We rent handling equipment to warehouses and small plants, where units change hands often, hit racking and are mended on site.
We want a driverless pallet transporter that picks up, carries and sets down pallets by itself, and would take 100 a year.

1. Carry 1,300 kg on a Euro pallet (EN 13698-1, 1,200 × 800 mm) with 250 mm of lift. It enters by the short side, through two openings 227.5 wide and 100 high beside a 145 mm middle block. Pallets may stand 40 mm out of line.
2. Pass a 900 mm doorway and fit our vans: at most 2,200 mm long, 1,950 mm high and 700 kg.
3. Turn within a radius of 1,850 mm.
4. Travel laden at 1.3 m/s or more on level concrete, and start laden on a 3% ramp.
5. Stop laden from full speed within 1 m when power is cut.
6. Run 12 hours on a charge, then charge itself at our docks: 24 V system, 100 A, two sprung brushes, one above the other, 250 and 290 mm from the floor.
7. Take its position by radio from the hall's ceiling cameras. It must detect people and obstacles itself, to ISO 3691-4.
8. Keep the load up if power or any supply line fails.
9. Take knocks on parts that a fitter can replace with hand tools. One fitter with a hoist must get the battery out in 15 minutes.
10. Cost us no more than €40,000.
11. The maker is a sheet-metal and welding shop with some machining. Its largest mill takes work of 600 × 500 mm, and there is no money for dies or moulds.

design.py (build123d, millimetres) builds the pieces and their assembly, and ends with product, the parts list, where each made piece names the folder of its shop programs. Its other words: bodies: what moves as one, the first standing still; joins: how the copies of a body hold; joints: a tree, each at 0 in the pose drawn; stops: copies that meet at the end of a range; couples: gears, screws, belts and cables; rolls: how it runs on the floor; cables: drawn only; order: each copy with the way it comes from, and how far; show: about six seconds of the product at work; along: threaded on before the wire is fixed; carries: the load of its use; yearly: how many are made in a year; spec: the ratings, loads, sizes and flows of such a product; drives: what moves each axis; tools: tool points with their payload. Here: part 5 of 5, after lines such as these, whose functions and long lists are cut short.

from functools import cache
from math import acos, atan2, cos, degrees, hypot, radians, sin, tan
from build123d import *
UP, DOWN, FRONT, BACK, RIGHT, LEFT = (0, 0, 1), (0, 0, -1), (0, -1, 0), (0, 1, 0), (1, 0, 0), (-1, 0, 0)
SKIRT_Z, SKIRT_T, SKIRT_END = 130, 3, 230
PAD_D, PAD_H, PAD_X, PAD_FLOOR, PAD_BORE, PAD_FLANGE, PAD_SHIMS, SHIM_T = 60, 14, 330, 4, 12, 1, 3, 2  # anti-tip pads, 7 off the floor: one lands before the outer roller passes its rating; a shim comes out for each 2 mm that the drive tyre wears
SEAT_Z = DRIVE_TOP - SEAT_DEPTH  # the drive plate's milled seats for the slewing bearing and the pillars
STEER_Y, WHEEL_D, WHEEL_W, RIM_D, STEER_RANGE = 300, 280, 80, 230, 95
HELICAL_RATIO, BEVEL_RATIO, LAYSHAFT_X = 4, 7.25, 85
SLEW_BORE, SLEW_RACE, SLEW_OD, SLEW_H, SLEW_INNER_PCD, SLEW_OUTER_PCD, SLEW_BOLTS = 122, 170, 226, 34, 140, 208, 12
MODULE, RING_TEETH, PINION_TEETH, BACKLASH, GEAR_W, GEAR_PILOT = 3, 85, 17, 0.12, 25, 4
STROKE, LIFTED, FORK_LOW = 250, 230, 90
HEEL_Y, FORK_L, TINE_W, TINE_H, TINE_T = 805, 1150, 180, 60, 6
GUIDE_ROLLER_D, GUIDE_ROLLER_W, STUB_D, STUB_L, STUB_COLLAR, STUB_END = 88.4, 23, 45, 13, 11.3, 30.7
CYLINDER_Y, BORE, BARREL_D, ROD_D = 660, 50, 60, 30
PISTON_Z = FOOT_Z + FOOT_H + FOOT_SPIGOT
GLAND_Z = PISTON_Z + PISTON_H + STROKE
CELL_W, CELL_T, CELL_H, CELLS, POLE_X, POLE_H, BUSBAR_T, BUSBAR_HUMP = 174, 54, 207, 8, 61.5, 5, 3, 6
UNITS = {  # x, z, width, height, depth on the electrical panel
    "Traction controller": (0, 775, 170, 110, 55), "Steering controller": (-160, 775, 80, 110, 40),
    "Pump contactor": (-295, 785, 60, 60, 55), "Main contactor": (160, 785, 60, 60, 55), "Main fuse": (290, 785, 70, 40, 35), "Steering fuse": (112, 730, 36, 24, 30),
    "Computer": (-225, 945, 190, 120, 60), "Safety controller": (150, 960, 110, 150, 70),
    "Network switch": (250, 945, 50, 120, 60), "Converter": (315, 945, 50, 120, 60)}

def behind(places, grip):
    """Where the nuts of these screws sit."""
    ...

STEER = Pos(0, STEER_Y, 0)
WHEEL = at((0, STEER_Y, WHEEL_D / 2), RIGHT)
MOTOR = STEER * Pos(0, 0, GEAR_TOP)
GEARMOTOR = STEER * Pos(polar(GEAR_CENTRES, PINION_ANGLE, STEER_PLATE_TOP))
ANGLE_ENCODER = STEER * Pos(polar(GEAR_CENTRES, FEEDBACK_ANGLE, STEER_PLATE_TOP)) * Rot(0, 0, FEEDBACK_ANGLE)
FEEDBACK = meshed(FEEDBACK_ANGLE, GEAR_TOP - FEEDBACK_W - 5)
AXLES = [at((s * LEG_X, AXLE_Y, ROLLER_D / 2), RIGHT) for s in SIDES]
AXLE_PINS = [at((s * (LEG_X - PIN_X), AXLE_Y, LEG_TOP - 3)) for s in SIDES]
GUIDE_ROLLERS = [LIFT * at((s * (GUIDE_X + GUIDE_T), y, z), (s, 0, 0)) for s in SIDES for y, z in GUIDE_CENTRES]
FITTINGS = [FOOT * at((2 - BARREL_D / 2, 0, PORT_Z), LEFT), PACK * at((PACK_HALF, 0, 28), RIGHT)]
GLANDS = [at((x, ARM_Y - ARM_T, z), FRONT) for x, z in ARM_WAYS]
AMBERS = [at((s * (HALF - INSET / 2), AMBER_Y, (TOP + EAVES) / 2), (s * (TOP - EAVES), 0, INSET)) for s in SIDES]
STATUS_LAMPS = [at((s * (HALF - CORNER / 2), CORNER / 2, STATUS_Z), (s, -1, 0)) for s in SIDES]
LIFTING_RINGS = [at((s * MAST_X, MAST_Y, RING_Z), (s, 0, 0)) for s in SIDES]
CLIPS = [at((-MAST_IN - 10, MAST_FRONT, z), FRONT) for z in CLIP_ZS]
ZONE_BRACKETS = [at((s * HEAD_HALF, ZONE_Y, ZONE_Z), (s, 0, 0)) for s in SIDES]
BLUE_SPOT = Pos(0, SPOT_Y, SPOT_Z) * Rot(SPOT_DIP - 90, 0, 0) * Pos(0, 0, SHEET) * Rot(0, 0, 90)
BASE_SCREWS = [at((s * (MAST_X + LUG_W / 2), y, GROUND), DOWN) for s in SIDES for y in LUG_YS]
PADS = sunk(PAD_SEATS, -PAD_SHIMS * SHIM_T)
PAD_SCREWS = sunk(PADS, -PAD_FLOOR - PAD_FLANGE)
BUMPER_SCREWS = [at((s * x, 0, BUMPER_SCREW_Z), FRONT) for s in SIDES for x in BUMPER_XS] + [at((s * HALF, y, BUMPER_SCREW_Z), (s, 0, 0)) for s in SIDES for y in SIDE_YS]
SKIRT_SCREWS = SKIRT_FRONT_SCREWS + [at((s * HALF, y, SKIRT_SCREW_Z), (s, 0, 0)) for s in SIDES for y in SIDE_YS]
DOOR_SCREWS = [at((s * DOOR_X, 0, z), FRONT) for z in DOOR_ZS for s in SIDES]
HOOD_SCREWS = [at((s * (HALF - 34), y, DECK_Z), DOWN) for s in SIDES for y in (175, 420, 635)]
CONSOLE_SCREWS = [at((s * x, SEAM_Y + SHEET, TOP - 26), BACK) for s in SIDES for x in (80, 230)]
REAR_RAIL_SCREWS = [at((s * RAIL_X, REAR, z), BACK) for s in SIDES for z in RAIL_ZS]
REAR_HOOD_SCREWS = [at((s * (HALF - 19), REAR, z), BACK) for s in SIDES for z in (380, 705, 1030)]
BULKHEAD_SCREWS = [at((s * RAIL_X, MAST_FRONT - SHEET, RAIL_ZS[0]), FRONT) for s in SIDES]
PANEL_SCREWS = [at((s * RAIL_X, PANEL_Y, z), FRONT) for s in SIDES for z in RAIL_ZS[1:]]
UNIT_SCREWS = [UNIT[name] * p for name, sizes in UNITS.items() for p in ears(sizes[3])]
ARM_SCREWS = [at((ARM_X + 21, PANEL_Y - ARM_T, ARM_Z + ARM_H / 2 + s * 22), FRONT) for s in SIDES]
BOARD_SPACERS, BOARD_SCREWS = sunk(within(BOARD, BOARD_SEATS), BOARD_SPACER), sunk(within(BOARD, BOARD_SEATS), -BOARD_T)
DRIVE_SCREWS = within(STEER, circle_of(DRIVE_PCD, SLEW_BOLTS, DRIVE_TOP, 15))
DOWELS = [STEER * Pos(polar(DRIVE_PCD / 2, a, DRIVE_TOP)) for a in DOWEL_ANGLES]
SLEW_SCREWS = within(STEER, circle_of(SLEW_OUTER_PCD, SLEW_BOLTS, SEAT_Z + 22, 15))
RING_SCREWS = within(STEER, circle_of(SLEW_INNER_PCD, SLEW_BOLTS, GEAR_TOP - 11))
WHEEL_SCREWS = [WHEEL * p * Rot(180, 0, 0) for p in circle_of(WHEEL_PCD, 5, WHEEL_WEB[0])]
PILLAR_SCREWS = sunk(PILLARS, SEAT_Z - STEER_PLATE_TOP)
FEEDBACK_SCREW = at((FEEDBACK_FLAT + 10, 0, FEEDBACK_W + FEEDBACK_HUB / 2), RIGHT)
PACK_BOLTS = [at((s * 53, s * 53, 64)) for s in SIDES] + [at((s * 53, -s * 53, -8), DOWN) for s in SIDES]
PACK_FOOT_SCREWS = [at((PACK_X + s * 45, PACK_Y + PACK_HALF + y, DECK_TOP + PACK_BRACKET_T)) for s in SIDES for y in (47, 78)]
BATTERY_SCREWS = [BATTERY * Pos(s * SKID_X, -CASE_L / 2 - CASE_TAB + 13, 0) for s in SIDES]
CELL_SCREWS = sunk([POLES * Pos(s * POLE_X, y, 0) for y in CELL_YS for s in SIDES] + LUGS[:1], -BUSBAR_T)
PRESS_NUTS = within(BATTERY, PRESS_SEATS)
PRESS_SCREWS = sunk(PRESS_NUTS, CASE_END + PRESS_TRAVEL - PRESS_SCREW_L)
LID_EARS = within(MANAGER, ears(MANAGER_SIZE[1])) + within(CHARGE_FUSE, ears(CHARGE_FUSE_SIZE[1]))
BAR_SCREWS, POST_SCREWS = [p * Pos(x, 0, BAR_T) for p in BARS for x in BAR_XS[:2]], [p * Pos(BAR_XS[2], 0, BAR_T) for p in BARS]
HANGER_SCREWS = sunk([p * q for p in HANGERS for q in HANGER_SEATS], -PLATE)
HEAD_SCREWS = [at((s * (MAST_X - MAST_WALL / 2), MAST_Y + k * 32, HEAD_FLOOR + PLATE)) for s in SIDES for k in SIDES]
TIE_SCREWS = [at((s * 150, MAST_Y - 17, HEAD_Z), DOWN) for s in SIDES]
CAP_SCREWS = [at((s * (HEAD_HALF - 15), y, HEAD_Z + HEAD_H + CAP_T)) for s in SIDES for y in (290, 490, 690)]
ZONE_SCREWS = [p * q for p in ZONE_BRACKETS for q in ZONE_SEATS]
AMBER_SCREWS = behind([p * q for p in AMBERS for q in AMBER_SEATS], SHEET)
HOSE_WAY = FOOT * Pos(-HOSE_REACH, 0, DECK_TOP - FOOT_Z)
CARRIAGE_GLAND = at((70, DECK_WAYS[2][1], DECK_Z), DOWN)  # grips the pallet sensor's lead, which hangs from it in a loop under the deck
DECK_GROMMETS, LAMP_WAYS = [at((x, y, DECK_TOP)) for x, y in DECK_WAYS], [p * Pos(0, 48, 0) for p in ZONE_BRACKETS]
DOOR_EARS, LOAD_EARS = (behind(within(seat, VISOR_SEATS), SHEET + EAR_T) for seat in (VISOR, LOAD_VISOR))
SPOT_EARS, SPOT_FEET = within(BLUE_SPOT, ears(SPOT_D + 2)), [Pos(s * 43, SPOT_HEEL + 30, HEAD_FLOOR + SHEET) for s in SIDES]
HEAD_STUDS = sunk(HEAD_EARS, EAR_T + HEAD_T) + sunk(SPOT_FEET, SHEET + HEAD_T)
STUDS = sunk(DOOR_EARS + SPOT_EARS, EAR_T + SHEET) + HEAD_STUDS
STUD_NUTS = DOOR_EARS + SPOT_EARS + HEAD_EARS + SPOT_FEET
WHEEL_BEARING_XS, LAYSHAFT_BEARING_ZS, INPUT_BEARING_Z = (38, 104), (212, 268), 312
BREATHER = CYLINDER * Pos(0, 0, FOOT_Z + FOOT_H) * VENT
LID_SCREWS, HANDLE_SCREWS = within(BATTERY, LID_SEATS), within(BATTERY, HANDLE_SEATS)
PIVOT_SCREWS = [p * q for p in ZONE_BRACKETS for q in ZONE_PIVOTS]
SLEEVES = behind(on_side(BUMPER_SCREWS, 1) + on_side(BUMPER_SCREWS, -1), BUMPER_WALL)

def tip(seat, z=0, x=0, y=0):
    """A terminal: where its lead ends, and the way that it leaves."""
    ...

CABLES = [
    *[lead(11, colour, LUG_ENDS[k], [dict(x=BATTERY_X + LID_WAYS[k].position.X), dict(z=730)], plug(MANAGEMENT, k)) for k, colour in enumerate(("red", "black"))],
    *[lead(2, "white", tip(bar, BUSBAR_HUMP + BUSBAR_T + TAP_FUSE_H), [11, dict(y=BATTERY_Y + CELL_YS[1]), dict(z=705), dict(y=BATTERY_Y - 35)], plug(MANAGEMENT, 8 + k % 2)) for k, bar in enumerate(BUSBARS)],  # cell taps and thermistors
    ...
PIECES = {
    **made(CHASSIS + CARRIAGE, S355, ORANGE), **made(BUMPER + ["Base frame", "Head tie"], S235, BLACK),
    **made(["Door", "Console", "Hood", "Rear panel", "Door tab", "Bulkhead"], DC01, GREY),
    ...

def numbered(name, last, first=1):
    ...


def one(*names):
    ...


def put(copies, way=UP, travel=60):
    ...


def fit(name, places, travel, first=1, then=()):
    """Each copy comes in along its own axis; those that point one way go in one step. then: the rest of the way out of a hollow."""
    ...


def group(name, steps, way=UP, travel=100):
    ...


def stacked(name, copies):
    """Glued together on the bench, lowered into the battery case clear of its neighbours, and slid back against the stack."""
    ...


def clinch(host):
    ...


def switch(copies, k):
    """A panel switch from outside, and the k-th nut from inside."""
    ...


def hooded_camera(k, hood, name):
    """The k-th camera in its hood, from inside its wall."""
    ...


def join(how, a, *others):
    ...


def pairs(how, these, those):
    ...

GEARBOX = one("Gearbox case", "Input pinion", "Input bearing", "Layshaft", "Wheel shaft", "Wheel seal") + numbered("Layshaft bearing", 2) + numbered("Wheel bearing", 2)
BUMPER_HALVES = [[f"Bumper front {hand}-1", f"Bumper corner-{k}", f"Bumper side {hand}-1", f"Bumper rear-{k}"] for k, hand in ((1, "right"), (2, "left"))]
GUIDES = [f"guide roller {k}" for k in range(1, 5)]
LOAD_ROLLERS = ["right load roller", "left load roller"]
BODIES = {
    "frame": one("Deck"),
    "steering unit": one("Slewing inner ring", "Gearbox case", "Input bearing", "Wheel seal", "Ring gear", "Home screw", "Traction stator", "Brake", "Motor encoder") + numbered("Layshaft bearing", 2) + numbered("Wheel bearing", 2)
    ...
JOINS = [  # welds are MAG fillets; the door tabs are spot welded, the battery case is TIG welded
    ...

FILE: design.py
    *join("glue", "Battery lid-1", *numbered("Hold-down", 2)), *pairs("solder", numbered("Busbar", CELLS - 1), numbered("Tap fuse", CELLS - 1)),
    *pairs("glue", one("Camera hood", "Load camera hood"), numbered("Camera bezel", 2)),
    *join("clamp", "Conduit-1", *numbered("Conduit clip", 2)), *join("rests", "Pallet-1", *numbered("Tine", 2))]


def hinge(name, on, moves, seat, **more):
    return {"name": name, "type": "hinge", "on": on, "moves": moves, "at": tuple(seat.position), "axis": tuple(seat.z_axis.direction), **more}


JOINTS = [
    hinge("steering", "frame", "steering unit", STEER * Pos(0, 0, SEAT_Z + SLEW_H / 2), range=[-STEER_RANGE, STEER_RANGE]),
    hinge("traction", "steering unit", "drive wheel", WHEEL),
    {"name": "lift", "type": "slide", "on": "frame", "moves": "carriage", "at": (0, CYLINDER_Y, GLAND_Z), "axis": UP, "range": [-LIFTED, STROKE - LIFTED]},
    hinge("layshaft", "steering unit", "layshaft", STEER * Pos(LAYSHAFT_X, 0, LAYSHAFT_BEARING_ZS[1])), hinge("rotor", "steering unit", "rotor", MOTOR),
    hinge("steering pinion", "frame", "steering pinion", GEARMOTOR), hinge("feedback pinion", "frame", "feedback pinion", ANGLE_ENCODER),
    *[hinge(name, "carriage", name, seat * Pos(0, 0, STUB_COLLAR + GUIDE_ROLLER_W / 2)) for name, seat in zip(GUIDES, GUIDE_ROLLERS)],
    *[hinge(name, "frame", name, seat) for name, seat in zip(LOAD_ROLLERS, AXLES)]]

COUPLES = [
    {"follows": "layshaft", "drive": "traction", "ratio": BEVEL_RATIO, "between": one("Layshaft", "Wheel shaft"), "unit": True},
    {"follows": "rotor", "drive": "layshaft", "ratio": -HELICAL_RATIO, "between": one("Input pinion", "Layshaft"), "unit": True},
    *[{"follows": name.lower(), "drive": "steering", "ratio": -RING_TEETH / PINION_TEETH, "between": one(name, "Ring gear")} for name in ("Steering pinion", "Feedback pinion")],
    *[{"follows": name, "drive": "lift", "between": [f"Guide roller-{k + 1}", "Upright right-1" if k < 2 else "Upright left-1"], "friction": True} for k, name in enumerate(GUIDES)]]

ORDER = [
    # chassis weldment
    *put(one("Sill")), *put(["Leg-1"], RIGHT), *put(["Leg-2"], LEFT), *put(numbered("Wheel cheek", 4)), *put(numbered("Leg nose", 2), BACK), *put(one("Upright right", "Upright left")), *put(one("Mast tie"), FRONT),
    *put(numbered("Web", 2), FRONT), *put(numbered("Cross web", 2), UP, 130), *put(["Base lug-1", "Base lug-2", "Cover rail-1", "Cover rail-2"], RIGHT), *put(["Base lug-3", "Base lug-4", "Cover rail-3", "Cover rail-4"], LEFT),
    *put(one("Deck"), FRONT, 650), *put(one("Front rail") + numbered("Side rail", 2), DOWN), *put(numbered("Door lug", 2) + numbered("Battery skid", 2)),
    # load rollers
    *[step for k, way in ((1, RIGHT), (2, LEFT)) for step in (
        *group(LOAD_ROLLERS[k - 1], [*put([f"Roller core-{k}", f"Load tyre-{k}"]), *put([f"Roller bearing outer-{2 * k - 1}", f"Roller bearing inner-{2 * k - 1}"], LEFT, 20),
                                     *put([f"Inner spacer-{k}"], RIGHT, 85), *put([f"Roller bearing outer-{2 * k}", f"Roller bearing inner-{2 * k}"], RIGHT, 20)]),
        *put(numbered("Outer spacer", 2 * k, 2 * k - 1)), *put([f"Load axle-{k}"], way, 130))],
    *fit("Axle pin", AXLE_PINS, 60),
    # traction and steering
    *group("drive plate", [*put(one("Drive plate")), *fit("Dowel", DOWELS, 25)]), *fit("Drive plate screw", DRIVE_SCREWS, 25),
    *put(one("Slewing outer ring", "Slewing inner ring")), *fit("Slewing screw", SLEW_SCREWS, 45),
    *group("wheel drive", [*put(GEARBOX), *put(one("Wheel hub", "Drive tyre"), LEFT, 130), *fit("Wheel screw", WHEEL_SCREWS, 45)], DOWN, 320),
    *put(one("Ring gear")), *fit("Ring screw", RING_SCREWS, 75), *put(numbered("Stop pin", 2), UP, 25), *put(one("Home screw"), UP, 15),
    *put(one("Traction stator", "Traction rotor") + numbered("Rotor bearing", 2)), *put(numbered("Motor screw", 4), UP, 30),
    *put(one("Brake", "Brake disc"), UP, 70), *put(numbered("Brake screw", 3), UP, 65), *put(one("Motor encoder")), *put(numbered("Motor encoder screw", 2), UP, 15),
    *put(numbered("Pillar", 3)), *put(one("Steering plate"), UP, 280), *fit("Pillar screw", PILLAR_SCREWS, 95),
    *group("steering drive", [*put(one("Steering reducer", "Steering motor", "Steering shaft")), *put(one("Steering pinion"), DOWN, 35), *put(one("Pinion disc"), DOWN, 10), *put(one("Pinion screw"), DOWN, 20)]),
    *put(numbered("Gearmotor screw", 4), UP, 25),
    *group("steering feedback", [*put(one("Angle encoder", "Angle encoder shaft")), *put(one("Feedback pinion"), DOWN, 30), *fit("Feedback screw", [FEEDBACK * FEEDBACK_SCREW], 25)]),
    *put(numbered("Angle encoder screw", 4), UP, 20), *put(one("Home switch"), UP, 30),
    # scanners, base frame and rear panels
    *[step for k in (1, 2) for step in group(f"scanner {k}", [*put([f"Scanner hanger-{k}"]), *clinch(f"Scanner hanger-{k}"), *put([f"Scanner-{k}", f"Scanner window-{k}"], DOWN),
                                                            *put(numbered("Scanner screw", 2 * k, 2 * k - 1), DOWN, 15)], DOWN, 200)],
    *fit("Hanger screw", HANGER_SCREWS, 20), *put(one("Base frame"), DOWN), *fit("Base screw", BASE_SCREWS, 35),
    *[step for k in range(PAD_SHIMS) for step in put(numbered("Pad shim", 2 * k + 2, 2 * k + 1), DOWN, 10)],
    *fit("Anti-tip pad", PADS, 20), *fit("Pad sleeve", PADS, 15), *fit("Pad screw", PAD_SCREWS, 30),
    *put(numbered("Rear panel", 2), BACK, 15), *fit("Rear screw", REAR_RAIL_SCREWS, 12),
    # lift
    *put(one("Ball seat", "Ball washer"), UP, 20),
    *group("cylinder", [
        *put(one("Cylinder foot")), *put(one("Cylinder barrel")),
        *group("piston", [*put(one("Piston")), *put(one("Piston seal"), DOWN, 32), *put(one("Guide band"), DOWN, 18), *put(one("Piston rod"))], UP, 120),
        *group("gland", [*put(one("Cylinder gland")), *put(one("Rod bush"), DOWN, 45), *put(one("Gland O-ring"), DOWN, 15), *put(one("Rod wiper"), UP, 15)], UP, 330),
        *fit("Breather", [BREATHER], 10), *fit("Burst valve", FITTINGS[:1], 15)], BACK, 200),
    *put(one("Cushion"), DOWN, 10), *put(one("Cushion washer"), DOWN, 10), *put(one("Foot screw"), DOWN, 60),
    *put(["Scanner-3", "Scanner window-3"], BACK, 100), *put(numbered("Scanner screw", 6, 5), UP, 15), *put(["Ball seat-2", "Ball washer-2"], UP, 20),

    *group("carriage", [
        *put(one("Tine")), *put(numbered("Rib", 2), DOWN, 500), *put(one("Carriage plate"), BACK), *put(["Tine-2"], DOWN), *put(numbered("Rib", 4, 3), DOWN, 500), *put(numbered("Guide cheek", 2), FRONT), *put(one("Bridge"), FRONT),
        *fit("Roller stub", GUIDE_ROLLERS, 20), *fit("Guide roller", GUIDE_ROLLERS, 30), *fit("Roller shim", GUIDE_ROLLERS, 10), *fit("Side pad", GUIDE_ROLLERS, 20),
        *put(one("Pallet sensor"), FRONT, 20)], UP, 1360),
    *put(["Cushion-2"], UP, 10), *put(["Cushion washer-2"], UP, 10), *put(one("Rod screw"), UP, 90),
    *put(one("Height encoder"), BACK), *put(numbered("Height encoder screw", 2), BACK, 15), *put(one("Wire end"), UP, 12),
    *put(one("Bulkhead"), UP, 820), *fit("Bulkhead screw", BULKHEAD_SCREWS, 15), *put(one("Grommet"), FRONT, 8), *fit("Deck grommet", DECK_GROMMETS, 16), *fit("Hose grommet", [HOSE_WAY], 16),
    *fit("Cable gland", [CARRIAGE_GLAND], 15, len(GLANDS) + 1),
    *group("power pack", [*put(one("Pump block", "Oil tank", "Pump motor")), *fit("Pack bolt", PACK_BOLTS, 25), *put(one("Lowering valve"), FRONT, 25), *put(one("Pack bracket"), BACK), *put(numbered("Pack screw", 2), BACK, 25), *fit("Hose fitting", FITTINGS[1:], 15)], LEFT, 200),
    *fit("Pack foot screw", PACK_FOOT_SCREWS, 20),
    # electrics
    *group("electrical panel", [*put(one("Electrical panel")), *put(one(*UNITS), FRONT), *fit("Unit screw", UNIT_SCREWS, 15), *fit("Board spacer", BOARD_SPACERS, 10), *put(one("Stop board"), FRONT, 20),
                                *fit("Board screw", BOARD_SCREWS, 10)], UP, 450),
    *fit("Panel screw", PANEL_SCREWS, 25), *put(one("Cable arm"), FRONT), *fit("Arm screw", ARM_SCREWS, 15), *fit("Cable gland", GLANDS, 15),
    # head
    *fit("Lifting ring", LIFTING_RINGS, 20), *fit("Conduit clip", CLIPS, 20), *fit("Clip screw", CLIPS, 15), *put(one("Conduit"), UP, 300),
    *group("head", [
        *put(one("Head tray")), *put(one("Head tie"), UP, 130), *fit("Tie screw", TIE_SCREWS, 15), *clinch("Head tray-1"), *fit("Stud", behind(HEAD_STUDS, 0), 15, 5), *hooded_camera(2, "Load camera hood", "Load camera"), *put(one("Radio", "Terminal block"), UP, 130),
        *group("blue spot", [*put(one("Spot bracket")), *fit("Stud", behind(STUDS[2:4], 0), 15, 3), *fit("Blue spot", [BLUE_SPOT], 20), *fit("Stud nut", SPOT_EARS, 10, 3)], UP, 130), *fit("Stud nut", STUD_NUTS[4:], 10, 5),
        *fit("Lamp grommet", LAMP_WAYS, 8), *fit("Lamp bracket", ZONE_BRACKETS, 20), *fit("Bracket screw", ZONE_SCREWS, 10),
        *[step for k, p in enumerate(ZONE_BRACKETS) for step in put([f"Zone lamp-{k + 1}", f"Zone lens-{k + 1}"], p.z_axis.direction)], *fit("Lamp screw", PIVOT_SCREWS, 15),
        *switch(one("Aerial"), 11), *switch(one("Beacon"), 12)]),
    *fit("Head screw", HEAD_SCREWS, 30), *put(one("Head cap")), *fit("Cap screw", CAP_SCREWS, 20),
    # covers and battery
    *group("hood", [
        *put(one("Hood")), *clinch("Hood-1"), *switch(["Stop button-2", "Stop knob-2"], 7), *switch(["Stop button-3", "Stop knob-3"], 8), *switch(one("Pendant socket"), 9), *switch(one("Reset button"), 10),
        *[step for k, p in enumerate(AMBERS) for step in put([f"Amber lamp-{k + 1}", f"Amber lens-{k + 1}"], p.z_axis.direction, 20)], *fit("Amber screw", AMBER_SCREWS, 100, then=[(0, -300, 0)]),
        *group("console", [
            *put(one("Console")), *put(numbered("Door tab", 2), DOWN), *clinch("Console-1"), *clinch("Door tab-1"), *clinch("Door tab-2"), *switch(one("Selector switch"), 1), *switch(["Key switch-1", "Key-1"], 2),
            *switch(one("Sounder"), 3), *switch(["Key switch-2", "Key-2"], 4), *switch(one("Start button", "Start button cap"), 5), *switch(["Stop button-1", "Stop knob-1"], 6)], FRONT),
        *fit("Console screw", CONSOLE_SCREWS, 600)], FRONT, 730),
    *fit("Hood screw", HOOD_SCREWS, 20), *fit("Rear screw", REAR_HOOD_SCREWS, 12, len(REAR_RAIL_SCREWS) + 1),
    *group("battery", [
        *put(one("Battery floor")), *put(numbered("Battery runner", 2), DOWN), *put(numbered("Battery end", 2)), *put(["Battery wall-1"], RIGHT), *put(["Battery wall-2"], LEFT),
        *clinch("Battery wall-1"), *clinch("Battery wall-2"), *put(one("Battery handle"), FRONT, 20), *fit("Handle screw", HANDLE_SCREWS, 20, then=[(0, 0, 200)]),
        *put(["Side liner-1"], LEFT, 10), *put(["Side liner-2"], RIGHT, 10), *put(one("Floor liner"), UP, 330), *put(["End liner-2"], FRONT, 10),
        *[step for k in range(CELLS, 0, -1) for step in stacked(f"cell {k}", [f"Cell-{k}", f"Cell pad-{k + 1}"])], *stacked("pressure plate", one("Pressure plate", "End liner", "Cell pad")),
        *fit("Pressure screw", PRESS_SCREWS, 25), *fit("Pressure nut", PRESS_NUTS, 15),
        *put(numbered("Busbar", CELLS - 1) + one("Battery fuse")), *put(numbered("Tap fuse", CELLS - 1) + numbered("Cable lug", 2)), *fit("Cell screw", CELL_SCREWS, 15),
        *group("battery lid", [*put(one("Battery lid")), *clinch("Battery lid-1"), *put(numbered("Hold-down", 2), DOWN), *put(numbered("Grommet", 3, 2) + numbered("Tap grommet", 2), UP, 8),
                               *put(one("Battery manager", "Charge fuse")), *fit("Manager screw", LID_EARS, 15)], UP, 120), *fit("Lid screw", LID_SCREWS, 10)], FRONT, 600),
    *fit("Battery screw", BATTERY_SCREWS, 20), *put(one("Battery catch", "Catch pin"), LEFT, 25),
    *group("contacts", [*put(one("Contact block")), *put(numbered("Contact bar", 2), FRONT, 10), *fit("Bar screw", BAR_SCREWS, 30), *put(numbered("Bar nut", 4), BACK, 15)], FRONT, 30), *put(numbered("Block screw", 2), FRONT, 25),
    *put(numbered("Contact post", 2), BACK, 25), *put(numbered("Post screw", 2), FRONT, 45), *put(numbered("Charging lug", 2), BACK, 15), *put(numbered("Bar nut", 6, 5), BACK, 15),
    *[step for k, hand, way in ((1, "right", RIGHT), (2, "left", LEFT)) for step in (
        *group(f"{hand} skirt", [*put(one(f"Skirt {hand}")), *fit("Status lamp", STATUS_LAMPS[k - 1:k], 15, k), *fit("Status lamp nut", behind(STATUS_LAMPS[k - 1:k], SKIRT_T), 15, k)], way, 410),
        *group(f"{hand} bumper", [*[step for tube in BUMPER_HALVES[k - 1] for step in put([tube])], *fit("Bumper sleeve", SLEEVES[4 * k - 4:4 * k], 30, 4 * k - 3)], way, 410))],
    *fit("Skirt screw", SKIRT_SCREWS, 15), *put(one("Seam washer"), FRONT, 10), *put(one("Seam screw"), FRONT, 20), *fit("Bumper screw", BUMPER_SCREWS, 40),
    *group("door", [
        *put(one("Door")), *put(numbered("Stud", 2), FRONT, 15), *hooded_camera(1, "Camera hood", "Front camera"), *fit("Stud nut", DOOR_EARS, 10)], FRONT, 150),
    *fit("Door screw", DOOR_SCREWS, 15), *put(one("Pallet"), UP, 120)]

product = {
    "name": "Driverless pallet transporter",
    "yearly": 100,
    "pieces": PIECES,
    "bodies": BODIES,
    "joins": JOINS,
    "joints": JOINTS,
    "couples": COUPLES,
    "stops": [{"joint": "lift", "at": -LIFTED, "between": one("Piston", "Cylinder foot")}, {"joint": "lift", "at": STROKE - LIFTED, "between": one("Piston", "Cylinder gland")}],
    "rolls": {"along": FRONT, "wheels": [["traction", "Drive tyre-1"], *[[name, f"Load tyre-{k + 1}"] for k, name in enumerate(LOAD_ROLLERS)]], "driven_by": "traction"},
    "drives": [
        {"joint": "steering", "by": one("Steering reducer", "Steering shaft"), "rated": 110, "peak": 300, "speed": 90, "brake": True},  # 0.64 N m x 40 x 5 x 0.86; scrubbing at rest under full load takes 90
        {"joint": "traction", "by": one("Traction stator", "Traction rotor"), "rated": 68, "peak": 210, "speed": 614, "brake": True},
        {"joint": "lift", "by": one("Cylinder barrel", "Piston rod"), "rated": 15000, "peak": 17000, "speed": 90, "brake": True}],  # 80 and 90 bar on the 50 bore; it falls by its weight, and its brake is the check valve
    "tools": [{"on": "Tine-1", "at": (0, HEEL_Y + 600, FORK_LOW + LIFTED), "payload_kg": 1300}],
    "carries": [{"on": numbered("Tine", 2), "newtons": 12750}],
    "cables": CABLES,
    "order": ORDER,
    "show": [{"move": {"lift": 10 - LIFTED}, "seconds": 1.2}, {"move": {"lift": STROKE - LIFTED}, "seconds": 1.4}, {"light": True, "seconds": 0.3}, {"move": {"traction": 540}, "seconds": 1.6},
             {"move": {"steering": 90}, "seconds": 1}, {"move": {"steering": 0, "lift": 0}, "seconds": 1}],
    "spec": {"size": [1980, 800, 1740], "grams": 550000, "volts": 25.6, "watts": 375, "run_hours": 12,
             "loads": [{"in": "Cylinder barrel-1", "bar": 90}],
             "flows": [{"of": "oil", "bar": 90, "in": tuple(tip(FITTINGS[0], 35)[0]), "out": (0, CYLINDER_Y, PISTON_Z + 20), "bore": 8}]}}
